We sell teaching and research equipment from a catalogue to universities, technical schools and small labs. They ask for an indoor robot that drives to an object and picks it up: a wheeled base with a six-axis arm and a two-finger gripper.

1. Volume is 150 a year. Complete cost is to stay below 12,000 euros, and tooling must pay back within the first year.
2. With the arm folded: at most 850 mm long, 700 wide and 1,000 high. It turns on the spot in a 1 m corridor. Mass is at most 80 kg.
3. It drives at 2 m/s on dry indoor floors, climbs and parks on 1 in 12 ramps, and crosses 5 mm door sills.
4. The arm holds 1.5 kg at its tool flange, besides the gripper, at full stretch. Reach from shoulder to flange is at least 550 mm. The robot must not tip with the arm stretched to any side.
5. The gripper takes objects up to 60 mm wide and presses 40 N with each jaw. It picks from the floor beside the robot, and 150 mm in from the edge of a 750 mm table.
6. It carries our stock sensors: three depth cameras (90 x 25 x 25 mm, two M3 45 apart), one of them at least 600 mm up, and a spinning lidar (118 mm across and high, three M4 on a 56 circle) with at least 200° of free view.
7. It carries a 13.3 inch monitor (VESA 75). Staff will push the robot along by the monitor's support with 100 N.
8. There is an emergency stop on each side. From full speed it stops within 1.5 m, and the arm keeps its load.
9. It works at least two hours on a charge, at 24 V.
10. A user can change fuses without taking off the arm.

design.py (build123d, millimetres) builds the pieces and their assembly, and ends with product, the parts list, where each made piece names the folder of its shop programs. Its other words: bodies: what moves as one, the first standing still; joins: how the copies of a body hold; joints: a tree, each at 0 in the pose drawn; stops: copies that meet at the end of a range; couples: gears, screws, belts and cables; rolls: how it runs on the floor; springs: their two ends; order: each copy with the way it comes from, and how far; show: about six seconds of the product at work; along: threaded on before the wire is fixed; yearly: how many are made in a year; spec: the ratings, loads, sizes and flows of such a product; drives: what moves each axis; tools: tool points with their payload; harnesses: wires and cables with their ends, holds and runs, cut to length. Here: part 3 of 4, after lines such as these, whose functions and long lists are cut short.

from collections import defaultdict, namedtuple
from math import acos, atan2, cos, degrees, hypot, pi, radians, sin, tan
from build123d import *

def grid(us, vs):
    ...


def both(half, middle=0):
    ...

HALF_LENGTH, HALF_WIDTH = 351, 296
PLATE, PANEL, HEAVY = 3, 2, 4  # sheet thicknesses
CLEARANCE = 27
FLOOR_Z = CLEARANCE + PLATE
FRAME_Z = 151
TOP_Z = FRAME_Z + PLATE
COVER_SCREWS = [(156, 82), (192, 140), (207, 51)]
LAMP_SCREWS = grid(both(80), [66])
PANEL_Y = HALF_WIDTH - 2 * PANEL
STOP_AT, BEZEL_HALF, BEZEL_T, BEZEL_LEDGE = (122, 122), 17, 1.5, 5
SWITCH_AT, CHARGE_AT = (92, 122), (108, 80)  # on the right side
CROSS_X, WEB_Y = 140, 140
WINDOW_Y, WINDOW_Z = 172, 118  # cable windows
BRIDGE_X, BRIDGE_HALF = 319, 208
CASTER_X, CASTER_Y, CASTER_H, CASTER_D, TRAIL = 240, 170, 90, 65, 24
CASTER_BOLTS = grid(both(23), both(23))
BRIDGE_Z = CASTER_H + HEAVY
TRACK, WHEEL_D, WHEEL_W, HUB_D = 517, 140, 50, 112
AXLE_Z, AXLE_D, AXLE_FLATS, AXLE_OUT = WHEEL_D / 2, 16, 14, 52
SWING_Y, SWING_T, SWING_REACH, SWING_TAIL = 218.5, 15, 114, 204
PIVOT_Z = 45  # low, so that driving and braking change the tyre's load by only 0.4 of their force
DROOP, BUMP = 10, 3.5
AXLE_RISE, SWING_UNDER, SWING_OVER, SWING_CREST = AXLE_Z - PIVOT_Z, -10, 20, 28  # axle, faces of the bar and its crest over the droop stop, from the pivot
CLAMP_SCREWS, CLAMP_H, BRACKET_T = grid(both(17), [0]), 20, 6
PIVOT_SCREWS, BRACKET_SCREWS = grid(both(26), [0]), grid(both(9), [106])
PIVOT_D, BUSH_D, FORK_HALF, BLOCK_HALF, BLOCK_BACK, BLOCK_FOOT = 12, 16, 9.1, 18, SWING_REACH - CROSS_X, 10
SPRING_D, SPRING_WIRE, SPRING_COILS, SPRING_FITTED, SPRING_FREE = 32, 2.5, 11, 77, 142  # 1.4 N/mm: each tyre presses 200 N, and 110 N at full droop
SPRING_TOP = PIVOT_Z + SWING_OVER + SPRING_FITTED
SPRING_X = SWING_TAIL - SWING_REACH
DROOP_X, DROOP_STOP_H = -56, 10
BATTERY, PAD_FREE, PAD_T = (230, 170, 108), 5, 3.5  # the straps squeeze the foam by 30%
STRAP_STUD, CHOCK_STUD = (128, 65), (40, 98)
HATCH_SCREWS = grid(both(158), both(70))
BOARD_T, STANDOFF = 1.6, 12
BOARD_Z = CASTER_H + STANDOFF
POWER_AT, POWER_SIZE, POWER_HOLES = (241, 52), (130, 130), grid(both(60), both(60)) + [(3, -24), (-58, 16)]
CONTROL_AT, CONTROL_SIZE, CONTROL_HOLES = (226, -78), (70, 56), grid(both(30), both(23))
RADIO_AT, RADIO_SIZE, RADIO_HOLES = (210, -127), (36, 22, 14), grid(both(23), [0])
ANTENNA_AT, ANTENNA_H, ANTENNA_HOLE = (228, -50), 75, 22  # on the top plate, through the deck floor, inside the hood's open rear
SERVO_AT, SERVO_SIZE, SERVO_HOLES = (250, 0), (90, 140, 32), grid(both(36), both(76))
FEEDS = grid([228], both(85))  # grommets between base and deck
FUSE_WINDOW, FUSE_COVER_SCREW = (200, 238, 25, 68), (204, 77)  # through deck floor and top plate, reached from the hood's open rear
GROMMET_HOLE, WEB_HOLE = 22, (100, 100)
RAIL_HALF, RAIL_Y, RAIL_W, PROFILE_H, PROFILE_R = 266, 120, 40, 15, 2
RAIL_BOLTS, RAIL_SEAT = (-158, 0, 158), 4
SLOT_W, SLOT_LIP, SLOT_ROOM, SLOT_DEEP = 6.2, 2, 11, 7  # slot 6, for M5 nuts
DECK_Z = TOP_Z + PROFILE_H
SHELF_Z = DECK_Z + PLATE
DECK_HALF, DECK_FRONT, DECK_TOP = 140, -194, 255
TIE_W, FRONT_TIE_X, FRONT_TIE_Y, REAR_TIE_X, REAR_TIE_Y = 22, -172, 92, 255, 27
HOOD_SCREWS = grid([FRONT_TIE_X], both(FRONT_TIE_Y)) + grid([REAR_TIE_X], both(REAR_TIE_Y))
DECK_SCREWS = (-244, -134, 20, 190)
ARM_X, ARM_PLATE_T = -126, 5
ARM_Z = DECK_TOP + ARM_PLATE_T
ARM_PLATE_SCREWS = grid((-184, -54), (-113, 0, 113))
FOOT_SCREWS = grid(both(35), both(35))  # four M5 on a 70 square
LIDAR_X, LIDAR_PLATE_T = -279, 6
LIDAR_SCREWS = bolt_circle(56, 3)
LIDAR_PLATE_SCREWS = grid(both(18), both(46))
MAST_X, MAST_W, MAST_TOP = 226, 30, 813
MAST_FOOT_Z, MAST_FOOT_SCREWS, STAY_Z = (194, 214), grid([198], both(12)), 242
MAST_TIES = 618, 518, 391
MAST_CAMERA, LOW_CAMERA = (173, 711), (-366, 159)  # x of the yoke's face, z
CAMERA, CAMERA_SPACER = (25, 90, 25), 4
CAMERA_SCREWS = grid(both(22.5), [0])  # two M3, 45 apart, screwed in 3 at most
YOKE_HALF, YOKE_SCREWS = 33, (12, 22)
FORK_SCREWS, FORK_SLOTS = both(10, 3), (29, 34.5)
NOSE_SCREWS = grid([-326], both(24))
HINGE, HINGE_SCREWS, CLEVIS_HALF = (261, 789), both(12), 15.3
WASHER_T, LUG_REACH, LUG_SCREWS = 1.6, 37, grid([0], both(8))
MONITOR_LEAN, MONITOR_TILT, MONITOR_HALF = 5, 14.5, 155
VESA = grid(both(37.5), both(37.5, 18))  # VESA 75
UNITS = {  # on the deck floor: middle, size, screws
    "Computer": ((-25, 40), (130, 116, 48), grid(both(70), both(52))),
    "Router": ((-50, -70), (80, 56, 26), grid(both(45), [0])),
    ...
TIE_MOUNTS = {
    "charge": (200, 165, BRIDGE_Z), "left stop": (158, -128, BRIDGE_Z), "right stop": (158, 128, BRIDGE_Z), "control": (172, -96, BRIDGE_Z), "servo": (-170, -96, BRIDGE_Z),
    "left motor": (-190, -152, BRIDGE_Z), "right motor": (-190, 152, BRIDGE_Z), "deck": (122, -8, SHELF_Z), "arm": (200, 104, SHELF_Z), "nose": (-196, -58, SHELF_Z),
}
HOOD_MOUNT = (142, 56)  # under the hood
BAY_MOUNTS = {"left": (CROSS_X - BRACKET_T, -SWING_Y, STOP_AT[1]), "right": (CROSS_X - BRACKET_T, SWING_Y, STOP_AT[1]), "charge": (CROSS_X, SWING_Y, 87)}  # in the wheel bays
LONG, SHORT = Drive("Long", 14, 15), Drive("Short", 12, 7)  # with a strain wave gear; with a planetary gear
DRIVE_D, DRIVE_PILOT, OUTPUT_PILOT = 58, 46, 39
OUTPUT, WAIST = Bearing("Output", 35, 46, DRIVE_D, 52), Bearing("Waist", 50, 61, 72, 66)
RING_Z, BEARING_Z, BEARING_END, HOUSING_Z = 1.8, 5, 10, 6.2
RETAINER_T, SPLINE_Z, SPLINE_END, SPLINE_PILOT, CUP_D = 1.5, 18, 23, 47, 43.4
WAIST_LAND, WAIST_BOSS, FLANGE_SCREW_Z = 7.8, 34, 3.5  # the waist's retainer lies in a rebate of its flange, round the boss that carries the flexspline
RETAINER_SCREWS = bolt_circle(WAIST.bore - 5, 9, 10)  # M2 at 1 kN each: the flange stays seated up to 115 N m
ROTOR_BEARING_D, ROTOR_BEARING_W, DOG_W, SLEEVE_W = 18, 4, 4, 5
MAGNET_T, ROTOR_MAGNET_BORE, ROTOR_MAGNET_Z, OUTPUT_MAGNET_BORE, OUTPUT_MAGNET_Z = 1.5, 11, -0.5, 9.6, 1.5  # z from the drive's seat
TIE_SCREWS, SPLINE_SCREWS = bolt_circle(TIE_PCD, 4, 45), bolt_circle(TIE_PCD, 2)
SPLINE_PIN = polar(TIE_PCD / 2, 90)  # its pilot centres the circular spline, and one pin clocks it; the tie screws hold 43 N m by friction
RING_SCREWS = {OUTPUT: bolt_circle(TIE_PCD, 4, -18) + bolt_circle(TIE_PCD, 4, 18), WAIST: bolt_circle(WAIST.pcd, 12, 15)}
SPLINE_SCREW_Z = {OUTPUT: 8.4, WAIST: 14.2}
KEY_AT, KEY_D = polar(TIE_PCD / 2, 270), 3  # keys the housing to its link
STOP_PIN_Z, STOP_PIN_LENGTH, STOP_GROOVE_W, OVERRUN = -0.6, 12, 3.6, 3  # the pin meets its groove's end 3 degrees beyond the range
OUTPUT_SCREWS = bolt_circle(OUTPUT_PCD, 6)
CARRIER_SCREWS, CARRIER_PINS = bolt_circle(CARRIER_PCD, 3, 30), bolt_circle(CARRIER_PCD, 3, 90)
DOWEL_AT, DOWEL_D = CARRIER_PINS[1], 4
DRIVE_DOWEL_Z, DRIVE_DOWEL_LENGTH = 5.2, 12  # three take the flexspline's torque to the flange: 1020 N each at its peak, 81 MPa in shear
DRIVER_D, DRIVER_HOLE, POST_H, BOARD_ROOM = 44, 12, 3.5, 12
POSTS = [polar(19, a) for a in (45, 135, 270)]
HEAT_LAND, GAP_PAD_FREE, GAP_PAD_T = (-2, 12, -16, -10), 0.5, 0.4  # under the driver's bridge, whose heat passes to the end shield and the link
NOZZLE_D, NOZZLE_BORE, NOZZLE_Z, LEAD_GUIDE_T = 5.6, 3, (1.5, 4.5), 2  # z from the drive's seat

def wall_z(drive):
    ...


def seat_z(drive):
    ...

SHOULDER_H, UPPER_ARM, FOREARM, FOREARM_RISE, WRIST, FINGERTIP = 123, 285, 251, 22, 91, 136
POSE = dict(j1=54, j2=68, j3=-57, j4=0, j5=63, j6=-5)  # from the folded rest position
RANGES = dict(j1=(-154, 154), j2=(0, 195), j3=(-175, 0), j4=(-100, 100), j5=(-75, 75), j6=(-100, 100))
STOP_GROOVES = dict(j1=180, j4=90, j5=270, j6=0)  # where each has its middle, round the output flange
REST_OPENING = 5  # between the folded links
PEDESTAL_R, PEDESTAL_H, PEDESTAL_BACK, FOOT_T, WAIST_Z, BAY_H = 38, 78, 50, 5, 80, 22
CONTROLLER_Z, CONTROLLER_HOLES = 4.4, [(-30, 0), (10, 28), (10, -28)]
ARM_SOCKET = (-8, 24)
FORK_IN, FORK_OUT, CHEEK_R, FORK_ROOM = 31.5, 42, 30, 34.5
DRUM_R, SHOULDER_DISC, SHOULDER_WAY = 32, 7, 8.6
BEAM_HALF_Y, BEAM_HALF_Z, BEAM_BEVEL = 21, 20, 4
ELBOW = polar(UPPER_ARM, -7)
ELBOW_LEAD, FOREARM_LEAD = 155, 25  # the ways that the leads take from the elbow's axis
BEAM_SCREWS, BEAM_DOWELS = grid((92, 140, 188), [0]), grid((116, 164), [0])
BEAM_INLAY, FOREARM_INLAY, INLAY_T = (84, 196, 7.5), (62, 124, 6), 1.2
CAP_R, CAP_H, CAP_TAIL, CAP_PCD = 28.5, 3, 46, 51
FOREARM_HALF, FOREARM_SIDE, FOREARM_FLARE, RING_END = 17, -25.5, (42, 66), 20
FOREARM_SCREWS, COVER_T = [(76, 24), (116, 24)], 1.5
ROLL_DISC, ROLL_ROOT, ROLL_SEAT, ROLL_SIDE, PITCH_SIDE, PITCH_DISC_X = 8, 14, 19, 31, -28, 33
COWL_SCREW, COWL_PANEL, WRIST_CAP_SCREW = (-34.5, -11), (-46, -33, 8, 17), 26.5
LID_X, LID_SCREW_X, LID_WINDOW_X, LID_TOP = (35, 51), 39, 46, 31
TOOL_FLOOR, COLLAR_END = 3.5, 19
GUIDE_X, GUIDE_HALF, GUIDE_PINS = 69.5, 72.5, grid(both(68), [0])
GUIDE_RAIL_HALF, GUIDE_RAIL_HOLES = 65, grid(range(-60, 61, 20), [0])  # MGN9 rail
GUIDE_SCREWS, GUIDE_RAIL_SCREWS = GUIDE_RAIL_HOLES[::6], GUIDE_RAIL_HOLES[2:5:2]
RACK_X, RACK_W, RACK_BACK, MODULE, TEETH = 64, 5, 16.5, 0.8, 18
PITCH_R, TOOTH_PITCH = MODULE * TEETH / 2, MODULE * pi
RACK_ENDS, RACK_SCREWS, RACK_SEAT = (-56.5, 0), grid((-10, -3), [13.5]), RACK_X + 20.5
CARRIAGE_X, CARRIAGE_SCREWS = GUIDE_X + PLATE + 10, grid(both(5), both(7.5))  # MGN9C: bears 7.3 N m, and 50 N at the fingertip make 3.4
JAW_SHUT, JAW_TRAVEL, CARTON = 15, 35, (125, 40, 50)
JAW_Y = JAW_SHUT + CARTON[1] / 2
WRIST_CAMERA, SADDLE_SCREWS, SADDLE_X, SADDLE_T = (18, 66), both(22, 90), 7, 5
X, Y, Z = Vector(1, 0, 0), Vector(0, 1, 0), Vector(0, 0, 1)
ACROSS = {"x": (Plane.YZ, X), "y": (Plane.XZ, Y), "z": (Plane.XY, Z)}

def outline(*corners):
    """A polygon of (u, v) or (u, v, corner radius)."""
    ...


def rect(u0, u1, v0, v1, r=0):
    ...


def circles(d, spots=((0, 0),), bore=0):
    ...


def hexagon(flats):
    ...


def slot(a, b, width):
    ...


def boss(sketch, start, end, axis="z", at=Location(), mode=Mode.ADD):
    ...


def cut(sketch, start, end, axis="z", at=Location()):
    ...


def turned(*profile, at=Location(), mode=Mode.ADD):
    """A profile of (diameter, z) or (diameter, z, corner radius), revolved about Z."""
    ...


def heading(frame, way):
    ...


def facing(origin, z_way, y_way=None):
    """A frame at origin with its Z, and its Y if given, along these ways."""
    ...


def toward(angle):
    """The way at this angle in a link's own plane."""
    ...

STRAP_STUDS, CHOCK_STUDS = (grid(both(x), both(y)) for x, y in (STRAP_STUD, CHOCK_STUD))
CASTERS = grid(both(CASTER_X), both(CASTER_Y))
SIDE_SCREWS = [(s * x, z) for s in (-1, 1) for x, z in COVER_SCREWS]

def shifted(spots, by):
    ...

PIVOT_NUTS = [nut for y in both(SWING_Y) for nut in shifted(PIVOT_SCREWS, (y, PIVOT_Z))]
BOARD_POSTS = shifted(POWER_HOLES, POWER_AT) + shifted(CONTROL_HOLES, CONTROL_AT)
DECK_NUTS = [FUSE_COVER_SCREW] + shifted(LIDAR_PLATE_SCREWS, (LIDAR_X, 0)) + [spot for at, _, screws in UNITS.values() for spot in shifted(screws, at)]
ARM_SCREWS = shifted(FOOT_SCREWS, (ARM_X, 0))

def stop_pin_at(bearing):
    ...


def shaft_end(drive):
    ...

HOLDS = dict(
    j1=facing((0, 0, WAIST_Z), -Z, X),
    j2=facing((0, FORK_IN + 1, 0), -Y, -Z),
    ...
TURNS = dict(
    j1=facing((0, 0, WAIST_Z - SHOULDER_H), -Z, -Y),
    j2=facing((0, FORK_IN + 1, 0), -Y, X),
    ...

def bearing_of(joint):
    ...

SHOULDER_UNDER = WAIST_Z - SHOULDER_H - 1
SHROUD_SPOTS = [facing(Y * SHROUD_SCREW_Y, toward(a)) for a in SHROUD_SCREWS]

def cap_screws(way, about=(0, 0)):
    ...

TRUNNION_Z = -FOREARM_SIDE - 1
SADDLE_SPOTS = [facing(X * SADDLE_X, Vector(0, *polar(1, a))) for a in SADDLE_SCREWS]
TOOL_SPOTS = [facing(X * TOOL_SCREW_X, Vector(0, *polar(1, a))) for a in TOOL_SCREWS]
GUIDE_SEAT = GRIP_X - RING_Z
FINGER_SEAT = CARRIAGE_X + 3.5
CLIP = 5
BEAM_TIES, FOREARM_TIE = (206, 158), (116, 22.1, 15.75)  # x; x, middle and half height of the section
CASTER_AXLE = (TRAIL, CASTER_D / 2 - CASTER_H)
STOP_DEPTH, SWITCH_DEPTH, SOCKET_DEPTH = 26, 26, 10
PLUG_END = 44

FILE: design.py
def make_arm_plug():
    with BuildPart() as p:
        turned((12, 3), (16, 3), (16, 14), (13, 15), (13, 19), (15, 20), (15, 32), (10, 37), (10, PLUG_END), (0, PLUG_END), (0, 9), (12, 9))
    return p.part


def make_panel_nut(d):
    with BuildPart() as p:
        boss(hexagon(d + 3), 0, 3)
        cut(circles(d), 0, 3)
    return p.part


LIDAR_BASE, LIDAR_WINDOW, LIDAR_H = 32, 96, 118


def make_lidar_base():
    ribs = [corner for z in (13, 19, 25) for corner in ((106, z), (98, z), (98, z + 3), (106, z + 3))]
    with BuildPart() as p:
        turned((0, 0), (84, 0), (84, 8), (102, 8), (106, 10), *ribs, (106, LIDAR_BASE), (0, LIDAR_BASE))
        cut(circles(4, LIDAR_SCREWS), 0, 9)
    return p.part


def make_lidar_window():
    with BuildPart() as p:
        turned((0, LIDAR_BASE), (108, LIDAR_BASE), (112, LIDAR_WINDOW), (0, LIDAR_WINDOW))
    return p.part


def make_lidar_cap():
    with BuildPart() as p:
        turned((0, LIDAR_WINDOW), (118, LIDAR_WINDOW), (118, LIDAR_H - 3, 6), (60, LIDAR_H), (0, LIDAR_H))
    return p.part


def make_camera():
    depth, width, height = CAMERA
    end = (width - height) / 2
    with BuildPart() as p:
        boss(slot((-end, 0), (end, 0), height), -depth, 0, "x")
        fillet(p.faces().sort_by(Axis.X)[0].edges() + p.faces().sort_by(Axis.X)[-1].edges(), 1.5)
        cut(slot((-end, 0), (end, 0), height - 4), -depth, 1.5 - depth, "x")
        cut(circles(3, CAMERA_SCREWS), -5, 0, "x")
        cut(slot((-13.5, 2 - end), (-13.5, end - 2), 1.2), height / 2 - 1, height / 2)  # vent
    return p.part


def make_camera_glass():
    depth, width, height = CAMERA
    with BuildPart() as p:
        boss(slot(*grid(both((width - height) / 2), [0]), height - 4), -depth, 1.5 - depth, "x")
        cut(circles(9, grid((-32, -17, 4, 33), [0])), -depth, 0.6 - depth, "x")
    return p.part


def make_monitor():
    """x = 0 on its back, z = 0 level with the hinge."""
    with BuildPart() as p:
        boss(outline((0, 64), (0, -28), (13, -28), (13, -101), (28, -101), (28, 64)), *both(MONITOR_HALF), "y")
        fillet(p.edges().filter_by(Axis.X), 2)
        cut(rect(*both(MONITOR_HALF - 8), -91, 57), 26.5, 28, "x")
        cut(circles(4, VESA), 0, 6, "x")
        for s, z in grid((-1, 1), (*range(-22, -4, 4), *range(17, 55, 4))):  # vents
            cut(rect(3, 13, z, z + 2), s * (MONITOR_HALF - 3), s * MONITOR_HALF, "y")
    return p.part


def make_screen():
    with BuildPart() as p:
        boss(rect(*both(MONITOR_HALF - 8), -91, 57), 26.5, 27.5, "x")
    return p.part


GUIDE_RAIL_X = GUIDE_X + PLATE


def make_guide_rail():
    ends = both(GUIDE_RAIL_HALF)
    with BuildPart() as p:
        boss(rect(*ends, -4.5, 4.5), GUIDE_RAIL_X, GUIDE_RAIL_X + 6.5, "x")
        for s in (-1, 1):
            cut(rect(*ends, s * 3.7, s * 5), GUIDE_RAIL_X + 3.8, GUIDE_RAIL_X + 5.3, "x")
        cut(circles(3.5, GUIDE_RAIL_HOLES), GUIDE_RAIL_X, CARRIAGE_X, "x")
        cut(circles(6, GUIDE_RAIL_HOLES), GUIDE_RAIL_X + 3, CARRIAGE_X, "x")
    return p.part


def make_carriage():
    with BuildPart() as p:
        boss(rect(-14.5, 14.5, -10, 10, 1), GUIDE_RAIL_X + 2, CARRIAGE_X, "x")
        cut(rect(-15, 15, -4.55, 4.55), GUIDE_RAIL_X, GUIDE_RAIL_X + 6.55, "x")
        for s in (-1, 1):
            boss(rect(-14.5, 14.5, s * 3.75, s * 5), GUIDE_RAIL_X + 3.85, GUIDE_RAIL_X + 5.25, "x")
        cut(circles(3, CARRIAGE_SCREWS), CARRIAGE_X - 3, CARRIAGE_X, "x")
    return p.part


def make_carton():
    with BuildPart() as p:
        Box(*CARTON)
        fillet(p.edges(), 2.5)
    return p.part


# ---- Where each copy stands, what it moves with, and the order of assembly
places, bodies, joins, order = defaultdict(list), defaultdict(list), [], []
joints, couples, drives, stops, springs, wheels, harnesses = [], [], [], [], [], [], []


def xyz(vector):
    return [round(v, 4) for v in vector]


def spot(frame, *point):
    return xyz((frame * Pos(*point)).position)


def on_face(spots, level, axis="z", sign=1):
    """Frames on a face across that axis, with Z out of it."""
    plane, way = ACROSS[axis]
    return [facing(plane.from_local_coords(s) + way * level, way * sign) for s in spots]


class Bench:
    """Puts copies on one body, in one frame, as steps of the order or of a group that is built aside."""

    def __init__(self, body="frame", frame=Location(), steps=order):
        self.body, self.frame, self.steps = body, frame, steps

    def at(self, frame=Location(), body=None):
        return Bench(body or self.body, self.frame * frame, self.steps)

    def aside(self):
        return Bench(self.body, self.frame, [])

    def place(self, piece, at=Location(), body=None, **joined):
        places[piece].append(self.frame * at)
        name = f"{piece}-{len(places[piece])}"
        bodies[body or self.body].append(name)
        joins.extend([name, other, kind] for kind, others in joined.items() for other in ([others] if isinstance(others, str) else others))
        return name

    def step(self, names, way=Z, travel=60):
        self.steps.append({"put": names, "from": xyz(heading(self.frame, way)), "travel": travel})
        return names

    def put(self, piece, at=Location(), way=Z, travel=60, **joined):
        return self.step([self.place(piece, at, **joined)], way, travel)[0]

    def fasten(self, piece, frames, travel=20, **joined):
        return self.step([self.place(piece, at, **joined) for at in frames], heading(frames[0], Z), travel)

    def fit(self, name, group, way=Z, travel=60):
        self.steps.append({"group": name, "steps": group.steps})
        self.step(["@" + name], way, travel)


def joint(name, on, moves, frame, axis, span=None, kind="hinge", **more):
    joints.append(dict(name=name, type=kind, on=on, moves=moves, at=spot(frame), axis=xyz(heading(frame, axis)), **({"range": list(span)} if span else {}), **more))


# The welded chassis
base, ENDS = Bench(), (Rot(0, 0, 180), Location())
group = base.aside()
floor = group.put("Floor")
group.step([group.place("Stud", at, press=floor) for at in on_face(STRAP_STUDS + CHOCK_STUDS, CLEARANCE)], -Z, 20)
base.fit("floor", group)
crosses, webs, bridges, mounts = [], [], [], {}

for end in ENDS:  # nuts are pressed in before welding; all seams are stitched MIG fillets
    group = base.at(end).aside()
    crosses.append(group.put("Cross member", weld=floor))
    group.fasten("Clinch nut M5", on_face(grid(RAIL_BOLTS[2:], both(RAIL_Y)), FRAME_Z - PLATE, sign=-1), press=crosses[-1])
    group.fasten("Clinch nut M4", on_face(HATCH_SCREWS[2:], FRAME_Z - PLATE, sign=-1), press=crosses[-1])
    for s in (-1, 1):
        group.fasten("Clinch nut M4", on_face(COVER_SCREWS, s * (PANEL_Y - PLATE), "y", -s), press=crosses[-1])
    if end is ENDS[0]:
        group.fasten("Clinch nut M6", on_face(PIVOT_NUTS, CROSS_X + PLATE, "x"), press=crosses[-1])
    base.fit(f"cross member {len(crosses)}", group, Z, 130)
for end in ENDS:
    group = base.at(end).aside()
    webs.append(group.put("Web", weld=[floor, *crosses]))
    group.fasten("Clinch nut M5", on_face([(0, RAIL_Y)], FRAME_Z - PLATE, sign=-1), press=webs[-1])
    base.fit(f"web {len(webs)}", group, Z, 130)
for piece, end, cross in zip(("Front bridge", "Rear bridge"), ENDS, crosses):
    group = base.at(end).aside()
    bridges.append(group.put(piece, weld=[floor, cross]))
    group.fasten("Clinch nut M6", on_face([bolt for at in CASTERS[2:] for bolt in shifted(CASTER_BOLTS, at)], BRIDGE_Z), press=bridges[-1])
    if end is ENDS[1]:
        group.fasten("Standoff", on_face(BOARD_POSTS, CASTER_H), press=bridges[-1])
    base.fit(piece.lower(), group, heading(end, X))
for s in (1, -1):
    stuck = {name: base.place("Tie mount", Pos(*at), glue=bridges[s > 0]) for name, at in TIE_MOUNTS.items() if at[2] == BRIDGE_Z and s * at[0] > 0}
    mounts |= stuck
    order.append({"put": list(stuck.values()), "path": [[0, 0, 20], [s * 200, 0, 0]]})
base.fasten("Grommet", on_face([WEB_HOLE], WEB_Y, "y"))

# Casters, trailing
for n, (x, y) in enumerate(CASTERS, 1):
    caster, axle = base.at(Pos(x, y, CASTER_H)), Pos(CASTER_AXLE[0], 0, CASTER_AXLE[1])
    parts = caster.step([caster.place("Caster plate"), caster.place("Caster fork", body=f"caster fork {n}"), caster.place("Caster wheel", axle, f"caster wheel {n}")], -Z, 100)
    caster.fasten("Button screw M6x12", on_face(CASTER_BOLTS, -PLATE, sign=-1), 100)
    joint(f"swivel {n}", "frame", f"caster fork {n}", caster.frame, Z)
    joint(f"caster {n}", f"caster fork {n}", f"caster wheel {n}", caster.frame * axle, -Y)
    wheels.append([f"caster {n}", parts[2]])

# Sprung swing arms with their hub motors. Each spring drops over its buffer, and its bracket presses it down with 90 N and is screwed on from behind
SIDES, brackets = {"left": -1, "right": 1}, []
for side, s in SIDES.items():
    pivot = base.at(Pos(-SWING_REACH, s * SWING_Y, PIVOT_Z))
    pivot.put("Pivot block", way=X)
    pivot.fasten("Screw M6x20", on_face(PIVOT_SCREWS, BLOCK_BACK + BLOCK_FOOT, "x"), 50)
    droop = base.put("Droop stop", facing((DROOP_X, s * SWING_Y, FLOOR_Z), -Z), glue=floor)
    swing = pivot.at(body=f"{side} swing arm")
    group = swing.aside()
    bar = group.put("Swing arm")
    for way in (-Y, Y):
        group.put("Pivot bush", facing(way * SWING_T / 2, -way), way, 20, press=bar)
    buffer = group.fasten("Bump stop", on_face([(SWING_TAIL, 0)], SWING_OVER))[0]
    swing.fit(f"{side} swing arm", group, Z, 130)
    pivot.put("Pivot pin", facing(Y * s * BLOCK_HALF, Y * -s), Y * s)
    pivot.put("E-clip", facing(Y * -s * (BLOCK_HALF + 0.3), Y * -s, X * s), travel=25)
    axle = swing.at(Pos(SWING_REACH, 0, AXLE_RISE))
    hub = Pos(0, s * (TRACK / 2 - SWING_Y)) * Rot(0, 0, 90 - 90 * s)
    stator, rotor, tyre = axle.step([axle.place("Hub stator", hub), axle.place("Hub rotor", hub, f"{side} wheel"), axle.place("Tyre", hub, f"{side} wheel")], Z, 160)
    axle.put("Axle clamp")
    axle.fasten("Screw M6x35", on_face(CLAMP_SCREWS, CLAMP_H), 45)
    spring = pivot.put("Spring", Pos(SWING_TAIL, 0, SWING_OVER), travel=100)
    group = base.at(Pos(0, s * SWING_Y)).aside()
    brackets.append(group.put("Spring bracket"))
    post = group.fasten("Bump post", on_face([(SPRING_X, 0)], SPRING_TOP, sign=-1))[0]
    group.fasten("Countersunk screw M4x12", on_face([(SPRING_X, 0)], SPRING_TOP + BRACKET_T))
    base.fit(f"{side} spring bracket", group, Z, 100)
    base.fasten("Bright screw M5x8", on_face(shifted(BRACKET_SCREWS, (s * SWING_Y, 0)), CROSS_X + PLATE, "x"))
    joint(f"{side} swing", "frame", swing.body, pivot.frame, -Y, (-DROOP, BUMP), holds_by="load")  # the ground holds it up against its spring
    joint(f"{side} wheel", swing.body, f"{side} wheel", Pos(0, s * TRACK / 2, AXLE_Z), -Y)
    stops += [dict(joint=f"{side} swing", at=-DROOP, between=[bar, droop]), dict(joint=f"{side} swing", at=BUMP, between=[buffer, post])]
    springs.append({"copy": spring, "from": ["frame", [SPRING_X, s * SWING_Y, SPRING_TOP]], "to": [swing.body, [SPRING_X, s * SWING_Y, SPRING_TOP - SPRING_FITTED]]})
    drives.append(dict(joint=f"{side} wheel", by=[stator, rotor], rated=8, peak=20, speed=round(degrees(2000 / AXLE_Z)), brake=True))  # starts are ramped at 1.5 m/s2; the peak is for sills
    wheels.append([f"{side} wheel", tyre])
bay_mounts = {name: base.fasten("Tie mount", [facing(at, -X, Z)], glue=on)[0] for (name, at), on in zip(BAY_MOUNTS.items(), (*brackets, crosses[1]))}

# Battery, electronics and skin
base.put("Battery pad", Pos(0, 0, FLOOR_Z), travel=130, glue=floor)
for end in ENDS:
    base.put("Battery chock", end * Pos(0, 0, FLOOR_Z), travel=130)
base.fasten("Lock nut M5", on_face(CHOCK_STUDS, FLOOR_Z + PANEL))
base.put("Battery", Pos(0, 0, FLOOR_Z + PAD_T), travel=130)
for y in both(STRAP_STUD[1]):  # their nuts lie under the hatch
    base.put("Battery strap", Pos(0, y, FLOOR_Z), travel=130)
base.fasten("Lock nut M5", on_face(STRAP_STUDS, FLOOR_Z + PANEL))
base.put("Power board", Pos(*POWER_AT, BOARD_Z))
base.put("Control board", Pos(*CONTROL_AT, BOARD_Z))
base.fasten("Button screw M3x6", on_face(BOARD_POSTS, BOARD_Z + BOARD_T))
for piece, end, at, holes in (("Servo driver", ENDS[0], SERVO_AT, SERVO_HOLES), ("Radio receiver", ENDS[1], RADIO_AT, RADIO_HOLES)):
    unit = base.at(end * Pos(*at, BRIDGE_Z))
    unit.put(piece)
    unit.fasten("Button screw M4x8", on_face(holes, PLATE))
for end in ENDS:
    lamp = base.at(end * Pos(BRIDGE_X, 0))
    lamp.put("Lamp", way=X)
    lamp.fasten("Button screw M4x8", on_face(LAMP_SCREWS, PLATE, "x"))
PANEL_PARTS = {"left": [("Stop button", STOP_AT)], "right": [("Stop button", STOP_AT), ("Main switch", SWITCH_AT), ("Charge socket", CHARGE_AT)]}
for side, s in SIDES.items():
    group = base.at(Pos(0, s * (PANEL_Y + PANEL / 2))).aside()
    group.put(f"{side.title()} panel")
    group.fasten("Stop bezel", [facing((STOP_AT[0], s * PANEL / 2, STOP_AT[1]), Y * s, Z)])
    for piece, at in PANEL_PARTS[side]:
        group.fasten(piece, on_face([at], s * (PANEL / 2 + BEZEL_T * (at == STOP_AT)), "y", s), 40)
        group.fasten("Panel nut M16", on_face([at], -s * PANEL / 2, "y", -s), 40)
    base.fit(f"{side} panel", group, Y * s)
for end in ENDS:
    base.put("End cover", end, heading(end, X), 230)
for s in (-1, 1):
    base.fasten("Button screw M4x10", on_face(SIDE_SCREWS, s * HALF_WIDTH, "y", s))
group = base.aside()
group.put("Top plate")
group.fasten("Antenna", on_face([ANTENNA_AT], TOP_Z))
group.fasten("Panel nut M12", on_face([ANTENNA_AT], FRAME_Z, sign=-1))
base.fit("top plate", group)
base.fasten("Grommet", on_face(FEEDS, FRAME_Z))
base.put("Hatch", Pos(0, 0, TOP_Z))
base.fasten("Button screw M4x10", on_face(HATCH_SCREWS, TOP_Z + PANEL))
for y in both(RAIL_Y):
    rail = base.put("Rail", Pos(-RAIL_HALF, y, TOP_Z))
    base.fasten("Screw M5x12", on_face(grid(RAIL_BOLTS, [y]), TOP_Z + RAIL_SEAT), 30)
    base.step([base.place("Slot nut", Pos(x, y, DECK_Z - SLOT_LIP)) for x in DECK_SCREWS], X, 2 * RAIL_HALF)
    for end in ENDS:
        base.put("Rail cap", Pos(0, y, TOP_Z) * end * Pos(RAIL_HALF, 0), heading(end, X), 20, glue=rail)

# The deck's floor with its sensors
group = base.aside()
deck = group.put("Deck floor")
group.fasten("Clinch nut M5", on_face(HOOD_SCREWS + MAST_FOOT_SCREWS, DECK_Z, sign=-1), press=deck)
group.fasten("Clinch nut M4", on_face(DECK_NUTS, DECK_Z, sign=-1), press=deck)
group.fasten("Clinch nut M4", on_face(NOSE_SCREWS, SHELF_Z), press=deck)
group.fasten("Grommet", on_face(FEEDS, DECK_Z))
lidar = group.at(Pos(LIDAR_X, 0, SHELF_Z))
lidar.put("Lidar plate")
lidar.fasten("Bright screw M4x12", on_face(LIDAR_PLATE_SCREWS, LIDAR_PLATE_T))
lidar.step([lidar.place(f"Lidar {part}", Pos(0, 0, LIDAR_PLATE_T)) for part in ("base", "window", "cap")])
lidar.fasten("Button screw M4x16", on_face(LIDAR_SCREWS, -PLATE, sign=-1))
LOW_EYE, MAST_EYE = Pos(LOW_CAMERA[0], 0, LOW_CAMERA[1]), Pos(MAST_CAMERA[0], 0, MAST_CAMERA[1])
group.put("Nose fork", LOW_EYE, -Z)
group.fasten("Button screw M4x8", on_face(NOSE_SCREWS, DECK_Z - PANEL, sign=-1))
mounts |= {name: group.put("Tie mount", Pos(*at), glue=deck) for name, at in TIE_MOUNTS.items() if at[2] == SHELF_Z}
base.fit("deck", group)
base.fasten("Bright screw M5x8", on_face(grid(DECK_SCREWS, both(RAIL_Y)), SHELF_Z))
base.put("Fuse cover", travel=30)
base.fasten("Button screw M4x8", on_face([FUSE_COVER_SCREW], SHELF_Z + PLATE))
for piece, (at, _, holes) in UNITS.items():
    base.put(piece, Pos(*at, SHELF_Z))
    base.fasten("Button screw M4x8", on_face(shifted(holes, at), SHELF_Z + PLATE))

# Mast and hood
def slot_nuts(levels):
    base.step([base.place("Slot nut", facing((MAST_X + SLOT_LIP, 0, z), -X, Y)) for z in levels], Z, MAST_TOP + 10 - min(levels))


group = base.aside()
group.put("Mast", facing((MAST_X + PROFILE_H, 0, SHELF_Z), -X, Y))
group.step([group.place("Slot nut", facing((MAST_X + SLOT_LIP, 0, z), -X, Y)) for z in (*MAST_FOOT_Z, STAY_Z)], -Z, 90)
group.put("Mast foot", way=-X)
group.fasten("Bright screw M5x10", on_face(grid([0], MAST_FOOT_Z), MAST_X - HEAVY, "x", -1))
base.fit("mast", group)
base.fasten("Bright screw M5x10", on_face(MAST_FOOT_SCREWS, SHELF_Z + HEAVY))
group = base.aside()
hood = group.put("Hood")
group.fasten("Clinch nut M5", on_face(ARM_SCREWS + ARM_PLATE_SCREWS, DECK_TOP - PANEL, sign=-1), 100, press=hood)
group.put("Stiffener", Pos(ARM_X, 0, DECK_TOP - PANEL), -Z, 100, weld=hood)  # spot welded
for x in (FRONT_TIE_X, REAR_TIE_X):
    group.put("Hood tie", Pos(x, 0, SHELF_Z), -Z, weld=hood)  # TIG
group.put("Mast stay", way=-Z, travel=100, weld=hood)  # TIG
hood_mount = group.fasten("Tie mount", on_face([HOOD_MOUNT], DECK_TOP - PANEL, sign=-1), glue=hood)[0]
base.fit("hood", group, Z, MAST_TOP - DECK_Z)
base.fasten("Screw M5x12", on_face(HOOD_SCREWS[:2], SHELF_Z + PLATE), 100)
base.fasten("Bright screw M5x10", on_face(HOOD_SCREWS[2:], SHELF_Z + PLATE))
base.fasten("Screw M5x12", on_face([(0, STAY_Z)], MAST_X - BRACKET_T, "x", -1), 70)
base.put("Arm plate", Pos(0, 0, DECK_TOP))
base.fasten("Bright screw M5x10", on_face(ARM_PLATE_SCREWS, ARM_Z))
for piece, at, level, screws in (("Mast fork", MAST_EYE, MAST_CAMERA[1], FORK_SCREWS), ("Monitor clevis", Pos(HINGE[0], 0, HINGE[1]), HINGE[1], HINGE_SCREWS)):
    slot_nuts([level + z for z in screws])
    base.put(piece, at, -X)
    base.fasten("Bright screw M5x8", on_face([(0, level + z) for z in screws], MAST_X - PANEL, "x", -1))
for name, eye, spacer, bolt in (("low camera", LOW_EYE, 0, "Bright screw M3x6"), ("mast camera", MAST_EYE, CAMERA_SPACER, "Bright screw M3x10")):
    group = base.at(eye).aside()
    group.step([group.place(piece, Pos(-spacer, 0)) for piece in ("Camera", "Camera glass")])
    if spacer:
        group.fasten("Camera spacer", on_face(CAMERA_SCREWS, -spacer, "x"))
    group.put("Camera yoke", way=X)
    group.fasten(bolt, on_face(CAMERA_SCREWS, PLATE, "x"), 40)
    base.fit(name, group, -X)
    for s in (-1, 1):
        base.at(eye).fasten("Bright screw M3x6", on_face(grid(YOKE_SCREWS, [0]), s * (YOKE_HALF + PANEL), "y", s))

# The monitor on its friction hinge
hinge = base.at(Pos(HINGE[0], 0, HINGE[1]))
tilted = hinge.at(Rot(0, MONITOR_LEAN, 0), "monitor")
MONITOR = tilted.frame * Pos(LUG_REACH + HEAVY, 0)
group = tilted.aside()
lug = group.put("Monitor lug")
group.put("Monitor plate", Pos(LUG_REACH, 0), X)
group.fasten("Countersunk screw M4x12", on_face(LUG_SCREWS, LUG_REACH + HEAVY, "x"))
group.step([group.place(piece, Pos(LUG_REACH + HEAVY, 0)) for piece in ("Monitor", "Screen")], X)
group.fasten("Button screw M4x8", on_face(VESA, LUG_REACH, "x", -1))
tilted.fit("monitor", group, X)
washers = hinge.step([hinge.place("Friction washer", facing(way * CLEVIS_HALF, -way)) for way in (-Y, Y)], Z, 40)
hinge.fasten("Bright screw M6x45", on_face([(0, 0)], -CLEVIS_HALF - PANEL, "y", -1), 55)
hinge.fasten("Lock nut M6", on_face([(0, 0)], CLEVIS_HALF + PANEL, "y"))
joint("monitor tilt", "frame", "monitor", hinge.frame, Y, both(MONITOR_TILT, -MONITOR_LEAN), holds_by=[washers[0], lug])
stops += [dict(joint="monitor tilt", at=end, between=[lug, "Mast-1"]) for end in both(MONITOR_TILT, -MONITOR_LEAN)]

PEDESTAL = Pos(ARM_X, 0, ARM_Z)
LINK1 = PEDESTAL * Pos(0, 0, SHOULDER_H) * Rot(0, 0, 180 + POSE["j1"])
LINK2 = LINK1 * Rot(0, POSE["j2"] - 180, 0)
LINK3 = LINK2 * Pos(ELBOW[0], 0, ELBOW[1]) * Rot(0, 180 - REST_OPENING + POSE["j3"], 0)
LINK4 = LINK3 * Pos(FOREARM, 0, FOREARM_RISE) * Rot(POSE["j4"], 0, 0)
LINK5 = LINK4 * Rot(0, POSE["j5"], 0)
LINK6 = LINK5 * Pos(WRIST, 0, 0) * Rot(POSE["j6"], 0, 0)
pedestal, shoulder, upper_arm, forearm, roll_body, pitch_body, hand, pinion = LINKS = [
    Bench(*link) for link in zip(("frame", "shoulder", "upper arm", "forearm", "roll body", "pitch body", "hand", "pinion"), (PEDESTAL, LINK1, LINK2, LINK3, LINK4, LINK5, LINK6, LINK6))]
JAW_RATIO = radians(PITCH_R)  # mm a degree
JAW_RANGE = (JAW_SHUT - JAW_Y, JAW_SHUT + JAW_TRAVEL - JAW_Y)
PEAK_AMPS, MOTOR_TORQUE = 8, {LONG: (0.39, 0.48), SHORT: (0.18, 0.32)}  # N m, rated and at the driver's peak
GEARS = {100: (0.7, (27, 37)), 36: (0.85, (6, 12)), 10: (0.9, (3, 6))}  # by ratio: efficiency, and the N m that the gear bears on average and at peak
GRIP_TORQUE = 0.7, 0.85  # the gripper driver's current limits: 40 and 50 N at each jaw, after the friction of racks and guides
AXES = dict(j1=(LONG, 100, Z, 180), j2=(LONG, 100, Y, 195), j3=(LONG, 100, Y, 180), j4=(SHORT, 36, X, 225), j5=(SHORT, 36, Y, 225), j6=(SHORT, 10, X, 225),
            grip=(SHORT, 10, -X, 340))  # drive, ratio, axis, degrees a second
RANGES["grip"] = [travel / JAW_RATIO for travel in JAW_RANGE]
FIXED = {name: link.frame * HOLDS[name] for name, link in zip(AXES, LINKS)}
TURNING = {name: link.frame * TURNS[name] for name, link in zip(AXES, LINKS[1:])}
THREADED, lead_guides = ("j1", "j2", "j3", "j5", "j6"), {}  # the joints whose tube carries the bus


def fit_drive(name):
    """Builds a joint's drive aside, and seats it in its link."""
    drive, ratio, axis, speed = AXES[name]
    parent, child = LINKS[list(AXES).index(name):][:2]
    size, wall, seat, bearing = drive.name, wall_z(drive), seat_z(drive), bearing_of(name)
    case = parent.at(HOLDS[name]).aside()
    spin, output = case.at(body=f"{name} rotor"), Bench(child.body, TURNING[name], case.steps)
    shell = front = case.put(f"{size} housing")
    stator = case.put(f"{size} stator", travel=30, glue=shell)
    group = spin.aside()
    shaft = group.put(f"{size} shaft")
    group.put("Tube bearing", Pos(0, 0, shaft_end(drive) - SLEEVE_W), travel=15, press=shaft)
    rotor = group.put(f"{size} rotor", travel=30, glue=shaft)
    for z, way in ((wall + 1, -Z), (seat - 5, Z)):
        group.step([group.place("Rotor bearing inner", Pos(0, 0, z), press=shaft), case.place("Rotor bearing outer", Pos(0, 0, z))], way, 20)
    case.fit(f"{name} rotor", group, Z, 40)
    case.put("Key pin", Pos(*KEY_AT, seat - 5.5), travel=15, press=shell)
    shield = case.put("End shield", Pos(0, 0, seat), travel=20)
    spin.put("Rotor magnet", Pos(0, 0, seat + ROTOR_MAGNET_Z), travel=10, glue=shaft)
    if drive is LONG:
        case.fasten("Key pin", on_face([SPLINE_PIN], SPLINE_END + 5.5, sign=-1), press=shell)
        gears = case.step([spin.place("Wave generator", glue=shaft), output.place("Flexspline"), case.place("Circular spline")], -Z, 35)
        front = case.put(f"{bearing.name} housing", way=-Z, travel=25)
        case.fasten("Screw M2x16" if bearing is WAIST else "Screw M2x20", on_face(SPLINE_SCREWS, SPLINE_SCREW_Z[bearing], sign=-1), 35)
        output.put(f"{bearing.name} retainer", way=-Z, travel=20)
    else:
        gears = case.step([spin.place(f"Sun gear {ratio}", glue=shaft), output.place(f"Planet carrier {ratio}"), case.place(f"Ring gear {ratio}", glue=shell)], -Z, 35)
    group = output.aside()  # bearing and dowels are pressed on with the flange lying on the anvil
    hub = group.put(f"{bearing.name} flange")
    group.step([group.place(f"{bearing.name} bearing inner", press=hub), case.place(f"{bearing.name} bearing outer")], Z, 20)
    if drive is LONG:
        group.fasten("Drive dowel", on_face(CARRIER_PINS, DRIVE_DOWEL_Z), press=hub)
    group.put("Dowel", Pos(*DOWEL_AT, -3), -Z, 15, press=hub)
    tube = group.put(f"{size} lead tube", travel=20, glue=hub)
    output.fit(f"{name} flange", group, -Z)
    case.put("Waist ring" if bearing is WAIST else "Clamp ring", way=-Z, travel=20)
    case.fasten("Screw M2x8", on_face(RING_SCREWS[bearing], RING_Z + 2.1, sign=-1))
    if name in STOP_GROOVES:
        case.put("Stop pin", Pos(*stop_pin_at(bearing), STOP_PIN_Z), -Z, 20, press=front)
    if bearing is WAIST:
        output.fasten("Screw M2x8", on_face(RETAINER_SCREWS, FLANGE_SCREW_Z, sign=-1))
    output.fasten("Screw M3x12", on_face(CARRIER_SCREWS, FLANGE_SCREW_Z, sign=-1))
    group = output.at(Pos(0, 0, seat)).aside()
    bush = group.put("Lead bush", glue=tube)
    group.put("Output magnet", Pos(0, 0, OUTPUT_MAGNET_Z), -Z, 10, glue=bush)
    output.fit(f"{name} lead bush", group, Z, 10)
    case.put("Gap pad", Pos(0, 0, seat + POST_H - GAP_PAD_T), travel=10, glue=shield)
    case.put("Driver board", Pos(0, 0, seat + POST_H), travel=20)
    case.fasten("Screw M2x6", on_face(POSTS[:2] if name in THREADED else POSTS, seat + POST_H + BOARD_T))
    if name in THREADED:
        lead_guides[name] = case.put("Lead guide", Pos(0, 0, seat), travel=15)
        case.fasten("Screw M2x8", on_face(POSTS[2:], seat + POST_H + BOARD_T + LEAD_GUIDE_T))
    parent.at(HOLDS[name]).fit(f"{name} drive", case, -Z, 70)
    joint(name, parent.body, child.body, child.frame, axis, [end - POSE.get(name, 0) for end in RANGES[name]])
    joint(f"{name} rotor", parent.body, spin.body, child.frame, axis)
    couples.append(dict(follows=f"{name} rotor", drive=name, ratio=-ratio if drive is LONG else ratio, between=gears[:2], unit=True))
    efficiency, limits = GEARS[ratio]
    rated, peak = (min(round(torque * ratio * efficiency, 1), limit) for torque, limit in zip(MOTOR_TORQUE[drive], GRIP_TORQUE if name == "grip" else limits))
    drives.append(dict(joint=name, by=[stator, rotor], rated=rated, peak=peak, speed=speed, brake=False))


def tie_drive(name, link):
    fit_drive(name)
    link.at(HOLDS[name]).fasten("Screw M3x50" if AXES[name][0] is LONG else "Screw M3x40", on_face(TIE_SCREWS, HOUSING_Z, sign=-1), 60)


def bolt_output(name, link, piece, grip, screws=6):
    link.at(TURNS[name]).fasten(piece, on_face(OUTPUT_SCREWS[::6 // screws], -grip, sign=-1))


def close(link, piece, origin, side, way):
    lid = link.at(Plane(origin, x_dir=toward(way), z_dir=Y * side).location)
    lid.put(piece, travel=20)
    lid.fasten("Button screw M2.5x6", on_face(cap_screws(0), 1.5))


def clip(link, on, at, way=None):
    """Sticks a cable clip to a link, and gives the hold that it makes along its X."""
    return dict(by=link.put("Cable clip", at, way or heading(at, Z), 50, glue=on), at=spot(link.frame * at, 0, 0, CLIP / 2), along=xyz(heading(link.frame * at, X)))


def clips(link, on, side, *spots):
    return [clip(link, on, Plane(at, x_dir=X, z_dir=Y * side).location) for at in spots]


# Pedestal and waist
pedestal.steps, on_deck = [], base.at(PEDESTAL)
pedestal.put("Pedestal")
SOCKET = on_face([ARM_SOCKET], PEDESTAL_BACK, "x")[0]
pedestal.put("Panel nut M12", on_face([ARM_SOCKET], PEDESTAL_BACK - 3, "x", -1)[0], -Z, 40)
pedestal.fasten("Arm socket", [SOCKET])
fit_drive("j1")
pedestal.fasten("Screw M3x45", on_face(TIE_SCREWS, BAY_H, sign=-1), 80)
pedestal.put("Arm controller", Pos(0, 0, CONTROLLER_Z), -Z, 30)
pedestal.fasten("Button screw M2.5x6", on_face(CONTROLLER_HOLES, CONTROLLER_Z, sign=-1))
on_deck.fit("pedestal", pedestal)
on_deck.fasten("Screw M5x16", on_face(FOOT_SCREWS, FOOT_T), 100)
WAIST_TIE = (6, 48)
waist_mount = on_deck.fasten("Tie mount", [facing((PEDESTAL_BACK, *WAIST_TIE), X, Z)], glue="Pedestal-1")[0]
on_deck.fasten("Arm plug", [SOCKET])

# Shoulder
shoulder.put("Shoulder", travel=20)
bolt_output("j1", shoulder, "Screw M3x12", SHOULDER_DISC - 1)
shoulder_clip = clip(shoulder, "Shoulder-1", Plane((-SHOULDER_WAY / 2, -14, SHOULDER_UNDER + 4.3), x_dir=-Y, z_dir=X).location, Z)
tie_drive("j2", shoulder)
shoulder.put("Shoulder shroud", way=Y, travel=80)
for at in SHROUD_SPOTS:
    shoulder.fasten("Button screw M3x6", [at * Pos(0, 0, DRUM_R - 1)])

# Upper arm and forearm: the left half carries the elbow, and the right half closes both forks
group = upper_arm.aside()
left_half = group.put("Upper arm left", way=Y)
group.fasten("Dowel", on_face(BEAM_DOWELS, 4, "y", -1), press=left_half)
upper_arm.fit("left half", group, Y)
bolt_output("j2", upper_arm, "Screw M3x12", 4)
upper_clips = clips(upper_arm, left_half, 1, (27, FORK_IN + 5, 0)) + clips(upper_arm, left_half, -1, (104, BEAM_HALF_Y - 3, 11), (200, BEAM_HALF_Y - 3, 11))
tie_drive("j3", upper_arm)
beam = forearm.put("Forearm", way=-Y)
forearm.at(TURNS["j3"] * Pos(0, 0, seat_z(LONG) - FORK_IN) * Rot(180, 0, 0)).put("Elbow trunnion", travel=20)
bolt_output("j3", forearm, "Screw M3x16", TRUNNION_Z + 3 + FORK_IN - seat_z(LONG))
forearm_clips = clips(forearm, beam, -1, (54, FOREARM_HALF - 5, 17))
tie_drive("j4", forearm)
forearm.put("Loop clip", travel=20, glue="Short housing-1")
forearm.put("Forearm cover", way=-Y)
forearm.fasten("Tapping screw", on_face(FOREARM_SCREWS, FOREARM_HALF - 3.2, "y"))
forearm.put("Forearm screw cover", Pos(0, FOREARM_HALF - INLAY_T / 2, FOREARM_RISE), Y, 20, glue=beam)
group = upper_arm.aside()
right_half = group.put("Upper arm right", way=-Y)
for link in (shoulder, forearm):
    at = facing(Y * -FORK_IN, -Y)
    group.step([link.place("Support bearing inner", at), link.place("Support bearing outer", at, upper_arm.body, press=right_half)], Y, 20)
upper_arm.fit("right half", group, -Y)
upper_arm.fasten("Screw M3x16", on_face(BEAM_SCREWS, 10, "y"), 40)
for s, half in ((1, left_half), (-1, right_half)):
    upper_arm.put("Beam screw cover", Pos(0, s * (BEAM_HALF_Y - INLAY_T / 2)), Y * s, 30, glue=half)
    close(upper_arm, "Joint cap", (0, s * FORK_OUT, 0), s, 0)
    close(upper_arm, "Joint cap", (ELBOW[0], s * FORK_OUT, ELBOW[1]), s, ELBOW_LEAD)

# Wrist
roll_body.put("Roll bracket", way=X, travel=20)
bolt_output("j4", roll_body, "Screw M3x12", ROLL_DISC - 1, 3)
tie_drive("j5", roll_body)
roll_body.put("Roll cowl", way=-Y)
roll_body.fasten("Tapping screw", on_face([COWL_SCREW], ROLL_SEAT + 2, "y"))
close(roll_body, "Wrist cap", (0, ROLL_SIDE, 0), 1, 180)
roll_body.fasten("Screw M2x4", on_face([(-WRIST_CAP_SCREW, 0)], ROLL_SIDE + CAP_H - 1, "y"))
pitch_body.put("Pitch bracket", way=-Y)
bolt_output("j5", pitch_body, "Screw M3x12", 4)
pitch_clips = clips(pitch_body, "Pitch bracket-1", -1, (24, PITCH_SIDE + 6, 0))
tie_drive("j6", pitch_body)
close(pitch_body, "Pitch cover", (0, PITCH_SIDE, 0), -1, 0)
pitch_body.put("Pitch lid", travel=10)
pitch_body.fasten("Bright screw M2.5x6", on_face([(LID_SCREW_X, 0)], LID_TOP))

# Gripper: a unit of its own, plugged in and slipped over the tool flange
hand.put("Tool flange", way=X, travel=20)
bolt_output("j6", hand, "Screw M3x12", TOOL_FLOOR, 3)
tool_clip = clip(hand, "Tool flange-1", TURNS["j6"] * Rot(0, 0, 60) * Pos(11.5, 0, -TOOL_FLOOR) * Rot(180, 0, 0))
hand.steps = pinion.steps = []
hand.put("Gripper collar")
fit_drive("grip")
rack_housing = hand.put("Guide housing", way=X, travel=20)
hand.fasten("Screw M3x45", on_face(TIE_SCREWS, GUIDE_SEAT + 2, "x"), 60)
hand.fasten("Key pin", on_face(GUIDE_PINS, GUIDE_X - 7, "x"), press=rack_housing)
pinion.put("Pinion hub", way=X, travel=20)
bolt_output("grip", pinion, "Screw M3x8", 2, 3)
gear = pinion.put("Pinion", facing(X * RACK_X, X, Z), X, 20)
pinion.fasten("Button screw M4x8", on_face([(0, 0)], RACK_X + RACK_W, "x"))
jaws = [hand.at(Rot(90 + 90 * s, 0, 0) * Pos(0, JAW_Y), f"{side} jaw") for side, s in SIDES.items()]
racks = [jaw.put("Rack", way=X, travel=20) for jaw in jaws]
guide = hand.put("Guide plate", way=X, travel=20)
hand.put("Guide rail", way=X, travel=20)
hand.fasten("Screw M3x12", on_face(GUIDE_SCREWS, GUIDE_RAIL_X + 3, "x"))
hand.fasten("Screw M3x6", on_face(GUIDE_RAIL_SCREWS, GUIDE_RAIL_X + 3, "x"))
for jaw in jaws:  # slid on from their keepers
    jaw.put("Carriage", way=Y)

for jaw, rack in zip(jaws, racks):
    finger = jaw.put("Finger", way=X, travel=30)
    jaw.fasten("Screw M3x6", on_face(CARRIAGE_SCREWS, FINGER_SEAT, "x"), 70)
    jaw.fasten("Screw M2.5x20", on_face(RACK_SCREWS, RACK_SEAT, "x"), 80)  # tightened while the pinion presses the rack to its wall
    jaw.put("Finger pad", way=-Y, travel=10, glue=finger)
    joint(jaw.body, hand.body, jaw.body, jaw.frame * Pos(CARRIAGE_X - 5, 0), Y, JAW_RANGE, "slide")
    couples.append(dict(follows=jaw.body, drive="grip", ratio=JAW_RATIO, between=[rack, gear]))
    stops += [dict(joint=jaw.body, at=end, between=[finger, guide]) for end in JAW_RANGE]
Bench(hand.body, LINK6).fit("gripper", hand, X, 45)
hand.steps = order
for at in TOOL_SPOTS:
    hand.fasten("Bright screw M3x10", [at * Pos(0, 0, DRIVE_D / 2)])
WRIST_EYE = Pos(WRIST_CAMERA[0], 0, WRIST_CAMERA[1]) * Rot(0, 0, 180)
group = hand.aside()
group.put("Wrist camera bracket")
group.step([group.place(piece, WRIST_EYE) for piece in ("Camera", "Camera glass")], X)
group.at(WRIST_EYE).fasten("Bright screw M3x8", on_face(CAMERA_SCREWS, SADDLE_T, "x"))
hand.fit("wrist camera", group, Z, 30)
for at in SADDLE_SPOTS:
    hand.fasten("Screw M3x8", [at * Pos(0, 0, DRIVE_D / 2 + 3)], 12)
ties = [forearm.place("Forearm tie", Pos(FOREARM_TIE[0], -COVER_T / 2, FOREARM_TIE[1]), tie=beam)] + [upper_arm.place("Upper arm tie", Pos(x, 0), tie=right_half) for x in BEAM_TIES]
mast_ties = [base.place("Mast tie", Pos(0, 0, z), tie="Mast-1") for z in MAST_TIES]
order.append({"put": ties + mast_ties, "in_place": "tied"})
hand.put("Carton", Pos(161, 0, 6) * Rot(0, 9, 0), X)

# ---- Wiring
# 24 V, 33 A: battery, woken by the main switch and cut off by its own protection at 40 A, to the power board. Each branch has its fuse there, the charge socket 10 A.
#   Both of the battery's plugs lie on its top, in the hatch's opening.
# Drive rail, 24 V, 24 A, fused 30 A, behind relay K1: servo driver, and from it phases, encoder and brake of each hub motor.
# Arm rail, 24 V, 5 A, behind relay K2: arm plug, arm controller, then from driver to driver through the hollow joints, with the arm's CAN.
#   Each driver feeds its own stator and reads both encoder rings of its joint. The joints share 120 W: full torque and full speed don't come together.
# Two channels run through both stop buttons, one from 24 V and one from ground, and the control board watches each. With its ENABLE they give RUN to the servo driver
#   and ARM RUN to the arm controller, which brake as soon as these fall. K1 drops 1.5 s later at the earliest, and the wheels' spring brakes close.
#   The arm has no brakes: while its controller reports STILL, K2 stays in, so that it keeps its pose and its grip. Without supply it sinks on its shorted windings.
# Auxiliary rail, 24 V, 3 A: control board, which feeds the lamps and the receiver and talks CAN to the servo driver and the deck.
# Deck rail, 24 V, 5 A: converter; its 12 V feed computer, monitor and router, and the router feeds the lidar over Ethernet.
# USB, 5 V, from the computer: three cameras, the inertial sensor and the CAN adapter.
HERE = Location()


def along(frame, *points):
    return [spot(frame, *point) for point in points]


def port(on, by, at, out, frame=HERE, **more):
    words = {word: xyz(heading(frame, value)) if isinstance(value, Vector) else value for word, value in dict(out=out, **more).items()}
    return dict(on=on, by=by, at=spot(frame, *at), **words)


def header(board, ref, **more):
    return dict(board=board, ref=ref, **more)


def hold(at, way, frame=HERE, **how):
    return dict(at=spot(frame, *at), along=xyz(heading(frame, way)), **how)


def wires(size, amps, *cores):
    """Cores are (net, pin, pin, colour)."""
    return [[net, str(a), str(b), f"{size} {colour}", amps] for net, a, b, colour in cores]


def supply(size, amps, net, start=(2, 1), end=(2, 1)):
    return wires(size, amps, (net, start[0], end[0], "red"), ("GND", start[1], end[1], "black"))


def cable(kind, d, cores=None, **more):
    return dict(kind=kind, d=d, **({"cores": [[*core[:3], core[3].strip(), core[4]] for core in cores]} if cores else more))


def harness(name, after, *leads, cover=None, bare=0):
    """A lead is its wires or cable, then its way from end to end; leads run together between holds that they share. The cover starts after the bare runs."""
    made, runs, nodes = dict(name=name, after=after, ends={}, holds={}, wires=[], cables=[]), {}, []

    def node(stop):
        nodes.extend([stop] * (stop not in nodes))
        is_end = "along" not in stop or stop.get("by") == "strip"
        key = f"{'X' if is_end else 'H'}{nodes.index(stop) + 1}"
        made["ends" if is_end else "holds"][key] = stop
        return key

    for what, *way in leads:
        way = [node(stop) if isinstance(stop, dict) else stop for stop in way]
        marks = [k for k, stop in enumerate(way) if isinstance(stop, str)]
        for a, b in zip(marks, marks[1:]):
            runs.setdefault(frozenset((way[a], way[b])), way[a:b + 1])
        if isinstance(what, dict):
            made["cables"].append({**what, "from": way[0], "to": way[-1]})
        else:
            made["wires"] += [[net, f"{way[0]}.{a}", f"{way[-1]}.{b}", size, amps] for net, a, b, size, amps in what]
    made["runs"] = [{"via": run, "cover": cover} if cover and k >= bare else run for k, run in enumerate(runs.values())]
    harnesses.append({word: value for word, value in made.items() if value})


def mounted(name, way):
    x, y, z = TIE_MOUNTS[name]
    return hold((x, y, z + 9), way, tie=mounts[name])


def in_bay(name, s, rise=0):
    x, y, z = BAY_MOUNTS[name]
    return hold((x - 7.5, y, z + rise), Y * -s, tie=bay_mounts[name])


def on_web(x, s, gap=-5):
    return hold((x, s * (WEB_Y + gap), WINDOW_Z), -X, tie=webs[s > 0])


def stop_wires(*nets):
    return wires("AWG24", 0.1, *[(net, pin, pin, "yellow" if pin < 3 else "violet") for pin, net in enumerate(nets, 1)])


# In the base
POWER, CONTROL, SERVO, PACK, IN_BASE = "Power board-1", "Control board-1", "Servo driver-1", "Battery-1", "@right panel"
SERVO_BACK, STOP_BACK, SWITCH_BACK = SERVO_SIZE[0] / 2 - SERVO_AT[0], PANEL_Y + PANEL + BEZEL_T - STOP_DEPTH, PANEL_Y + PANEL - SWITCH_DEPTH
PACK_TOP = FLOOR_Z + PAD_T + BATTERY[2]
PACK_PAIR, PACK_WIRES = (-10, 0, PACK_TOP + 5.5), supply("8 mm2 silicone", 33, "BATTERY")
CAN = wires("AWG24", 0.1, ("CANH", 1, 1, "yellow"), ("CANL", 2, 2, "blue"), ("GND", 3, 3, "black"))
harness("Battery tail", IN_BASE, (PACK_WIRES, port(PACK, "lead", (-BATTERY[0] / 2, 0, 110), -X, row=Y, pitch=10.9), 152, (-133, 0, 120), (-128, 0, 141), (-105, 0, 148),
                                  port(PACK, "XT90", PACK_PAIR, -X, row=Y, mates="Battery lead.X1")))
harness("Battery lead", IN_BASE, (PACK_WIRES, port(PACK, "XT90", PACK_PAIR, X, row=Y, mates="Battery tail.X2"), 180, (60, 8, 148), (112, 30, 148), (130, 38, 134), (141, 40, 115),
                                  header(POWER, "J1")))
harness("Drive supply", IN_BASE, (supply("AWG10 silicone", 24, "DRIVE", start=(1, 2)), header(POWER, "J2"), 130, (140, 92, 113), (108, 122, 118), on_web(70, 1, -6.5), 145, on_web(-70, 1, -6.5), 180,
                                  (-120, 106, 118), (-146, 55, 116), port(SERVO, "XT90", (SERVO_BACK, 25, 112), X, row=Y)))
harness("Main switch lead", IN_BASE, (wires("AWG24", 0.1, ("WAKE", 1, 1, "white"), ("WAKE RETURN", 2, 2, "grey")), port("Main switch-1", "solder", (SWITCH_AT[0], SWITCH_BACK, SWITCH_AT[1]), -Y, row=Z, pitch=5), 75,
                                      in_bay("right", 1, -2.4), 230, (116, 190, 116), (WEB_HOLE[0], WEB_Y, WEB_HOLE[1]), (92, 102, 108), (82, 91, 140), (76, 70, 149),
                                      port(PACK, "JST PH 2", (70, 42, PACK_TOP), Z, row=X)), cover="sleeve")
harness("Charge lead", IN_BASE, (supply("AWG16 silicone", 10, "CHARGE", start=(1, 2)), port("Charge socket-1", "solder", (CHARGE_AT[0], PANEL_Y + PANEL - SOCKET_DEPTH, CHARGE_AT[1]), -Y, row=Z, pitch=6), 85,
                                 in_bay("charge", 1), 115, (128, 198, 104), (142, 184, 112), mounted("charge", X), 140, (250, 135, 125), (264, 104, 143), header(POWER, "J5")))
harness("Left stop lead", IN_BASE, (stop_wires("AUX", "LOOP_A", "GND", "LOOP_B"), port("Stop button-1", "solder", (STOP_AT[0], -STOP_BACK, STOP_AT[1]), Y, row=Z, pitch=3.2), 72,
                                    in_bay("left", -1), 105, (142, -170, 118), mounted("left stop", Y), 165, (164, -75, 134), (188, -20, 136), header(POWER, "J7", keyed="the reach of each lead")), cover="sleeve")
harness("Right stop lead", IN_BASE, (stop_wires("LOOP_A", "STOP_A", "LOOP_B", "STOP_B"), port("Stop button-2", "solder", (STOP_AT[0], STOP_BACK, STOP_AT[1]), -Y, row=Z, pitch=3.2), 72,
                                     in_bay("right", 1, 2.4), 105, (142, 168, 122), mounted("right stop", -Y), 90, (170, 100, 118), (188, 102, 132), header(POWER, "J8", keyed="the reach of each lead")), cover="sleeve")
harness("Control supply", IN_BASE, (wires("AWG22", 0.5, ("AUX", 1, 1, "red"), ("GND", 2, 2, "black"), ("V_DRIVE", 3, 3, "white"), ("V_ARM", 4, 4, "grey"), ("ENABLE", 5, 5, "green"), ("RUN", 6, 6, "yellow"),
                                          ("V_A", 7, 7, "orange"), ("V_B", 8, 8, "violet")), header(POWER, "J6"), 85, (235, -30, 134), header(CONTROL, "J1")))
harness("Receiver lead", IN_BASE, (wires("AWG26", 0.1, ("+5V", 1, 2, "red"), ("GND", 2, 1, "black"), ("SBUS", 3, 3, "white")), header(CONTROL, "J4"), 50, (221, -114, 135),
                                   port("Radio receiver-1", "Dupont 3", (220, RADIO_AT[1], BRIDGE_Z + RADIO_SIZE[2]), Z, row=X)))
harness("Antenna lead", IN_BASE, (cable("RG178 coax", 1.8, amps=0.05), port("Radio receiver-1", "lead", (204, RADIO_AT[1], BRIDGE_Z + RADIO_SIZE[2]), Z), 150, (216, -130, 134), (250, -112, 142), (258, -70, 142),
                                  port("Antenna-1", "U.FL", (*ANTENNA_AT, TOP_Z - SOCKET_DEPTH), -Z, exit=X)))  # plugged with the top plate held off
harness("Rear lamp lead", IN_BASE, (wires("AWG24", 0.13, ("AUX", 1, 1, "red"), ("REAR", 2, 2, "black")), header(CONTROL, "J6"), 90, (272, -70, 124), port("Lamp-2", "lead", (BRIDGE_X, -50, 101), -X, row=Y)))
trunk = mounted("control", -X), 125, (141, -100, 112), (108, -124, 117), on_web(70, -1), 145, on_web(-70, -1), 120, (-108, -124, 117), (-141, -100, 112), mounted("servo", -X)
harness("Front loom", IN_BASE,
        (CAN + wires("AWG24", 0.1, ("RUN", 4, 4, "white")), header(CONTROL, "J2"), 60, (192, -82, 122), *trunk, 110, (-192, -76, 106), (-178, -45, 111), port(SERVO, "JST XH 4", (SERVO_BACK, -25, 112), X, row=Y)),
        (wires("AWG24", 0.13, ("AUX", 1, 1, "red"), ("FRONT", 2, 2, "black")), header(CONTROL, "J5"), 60, (198, -100, 124), *trunk, 170, (-240, -96, 98), (-290, -88, 99),
         port("Lamp-1", "lead", (-BRIDGE_X, -60, 101), X, row=Y)))
PHASES = ("U", "yellow"), ("V", "green"), ("W", "blue")
ENCODER = ("+5V", "red"), ("GND", "black"), ("A", "white"), ("B", "grey"), ("HALL U", "yellow"), ("HALL V", "green"), ("HALL W", "blue"), ("BRAKE+", "orange"), ("BRAKE-", "brown")
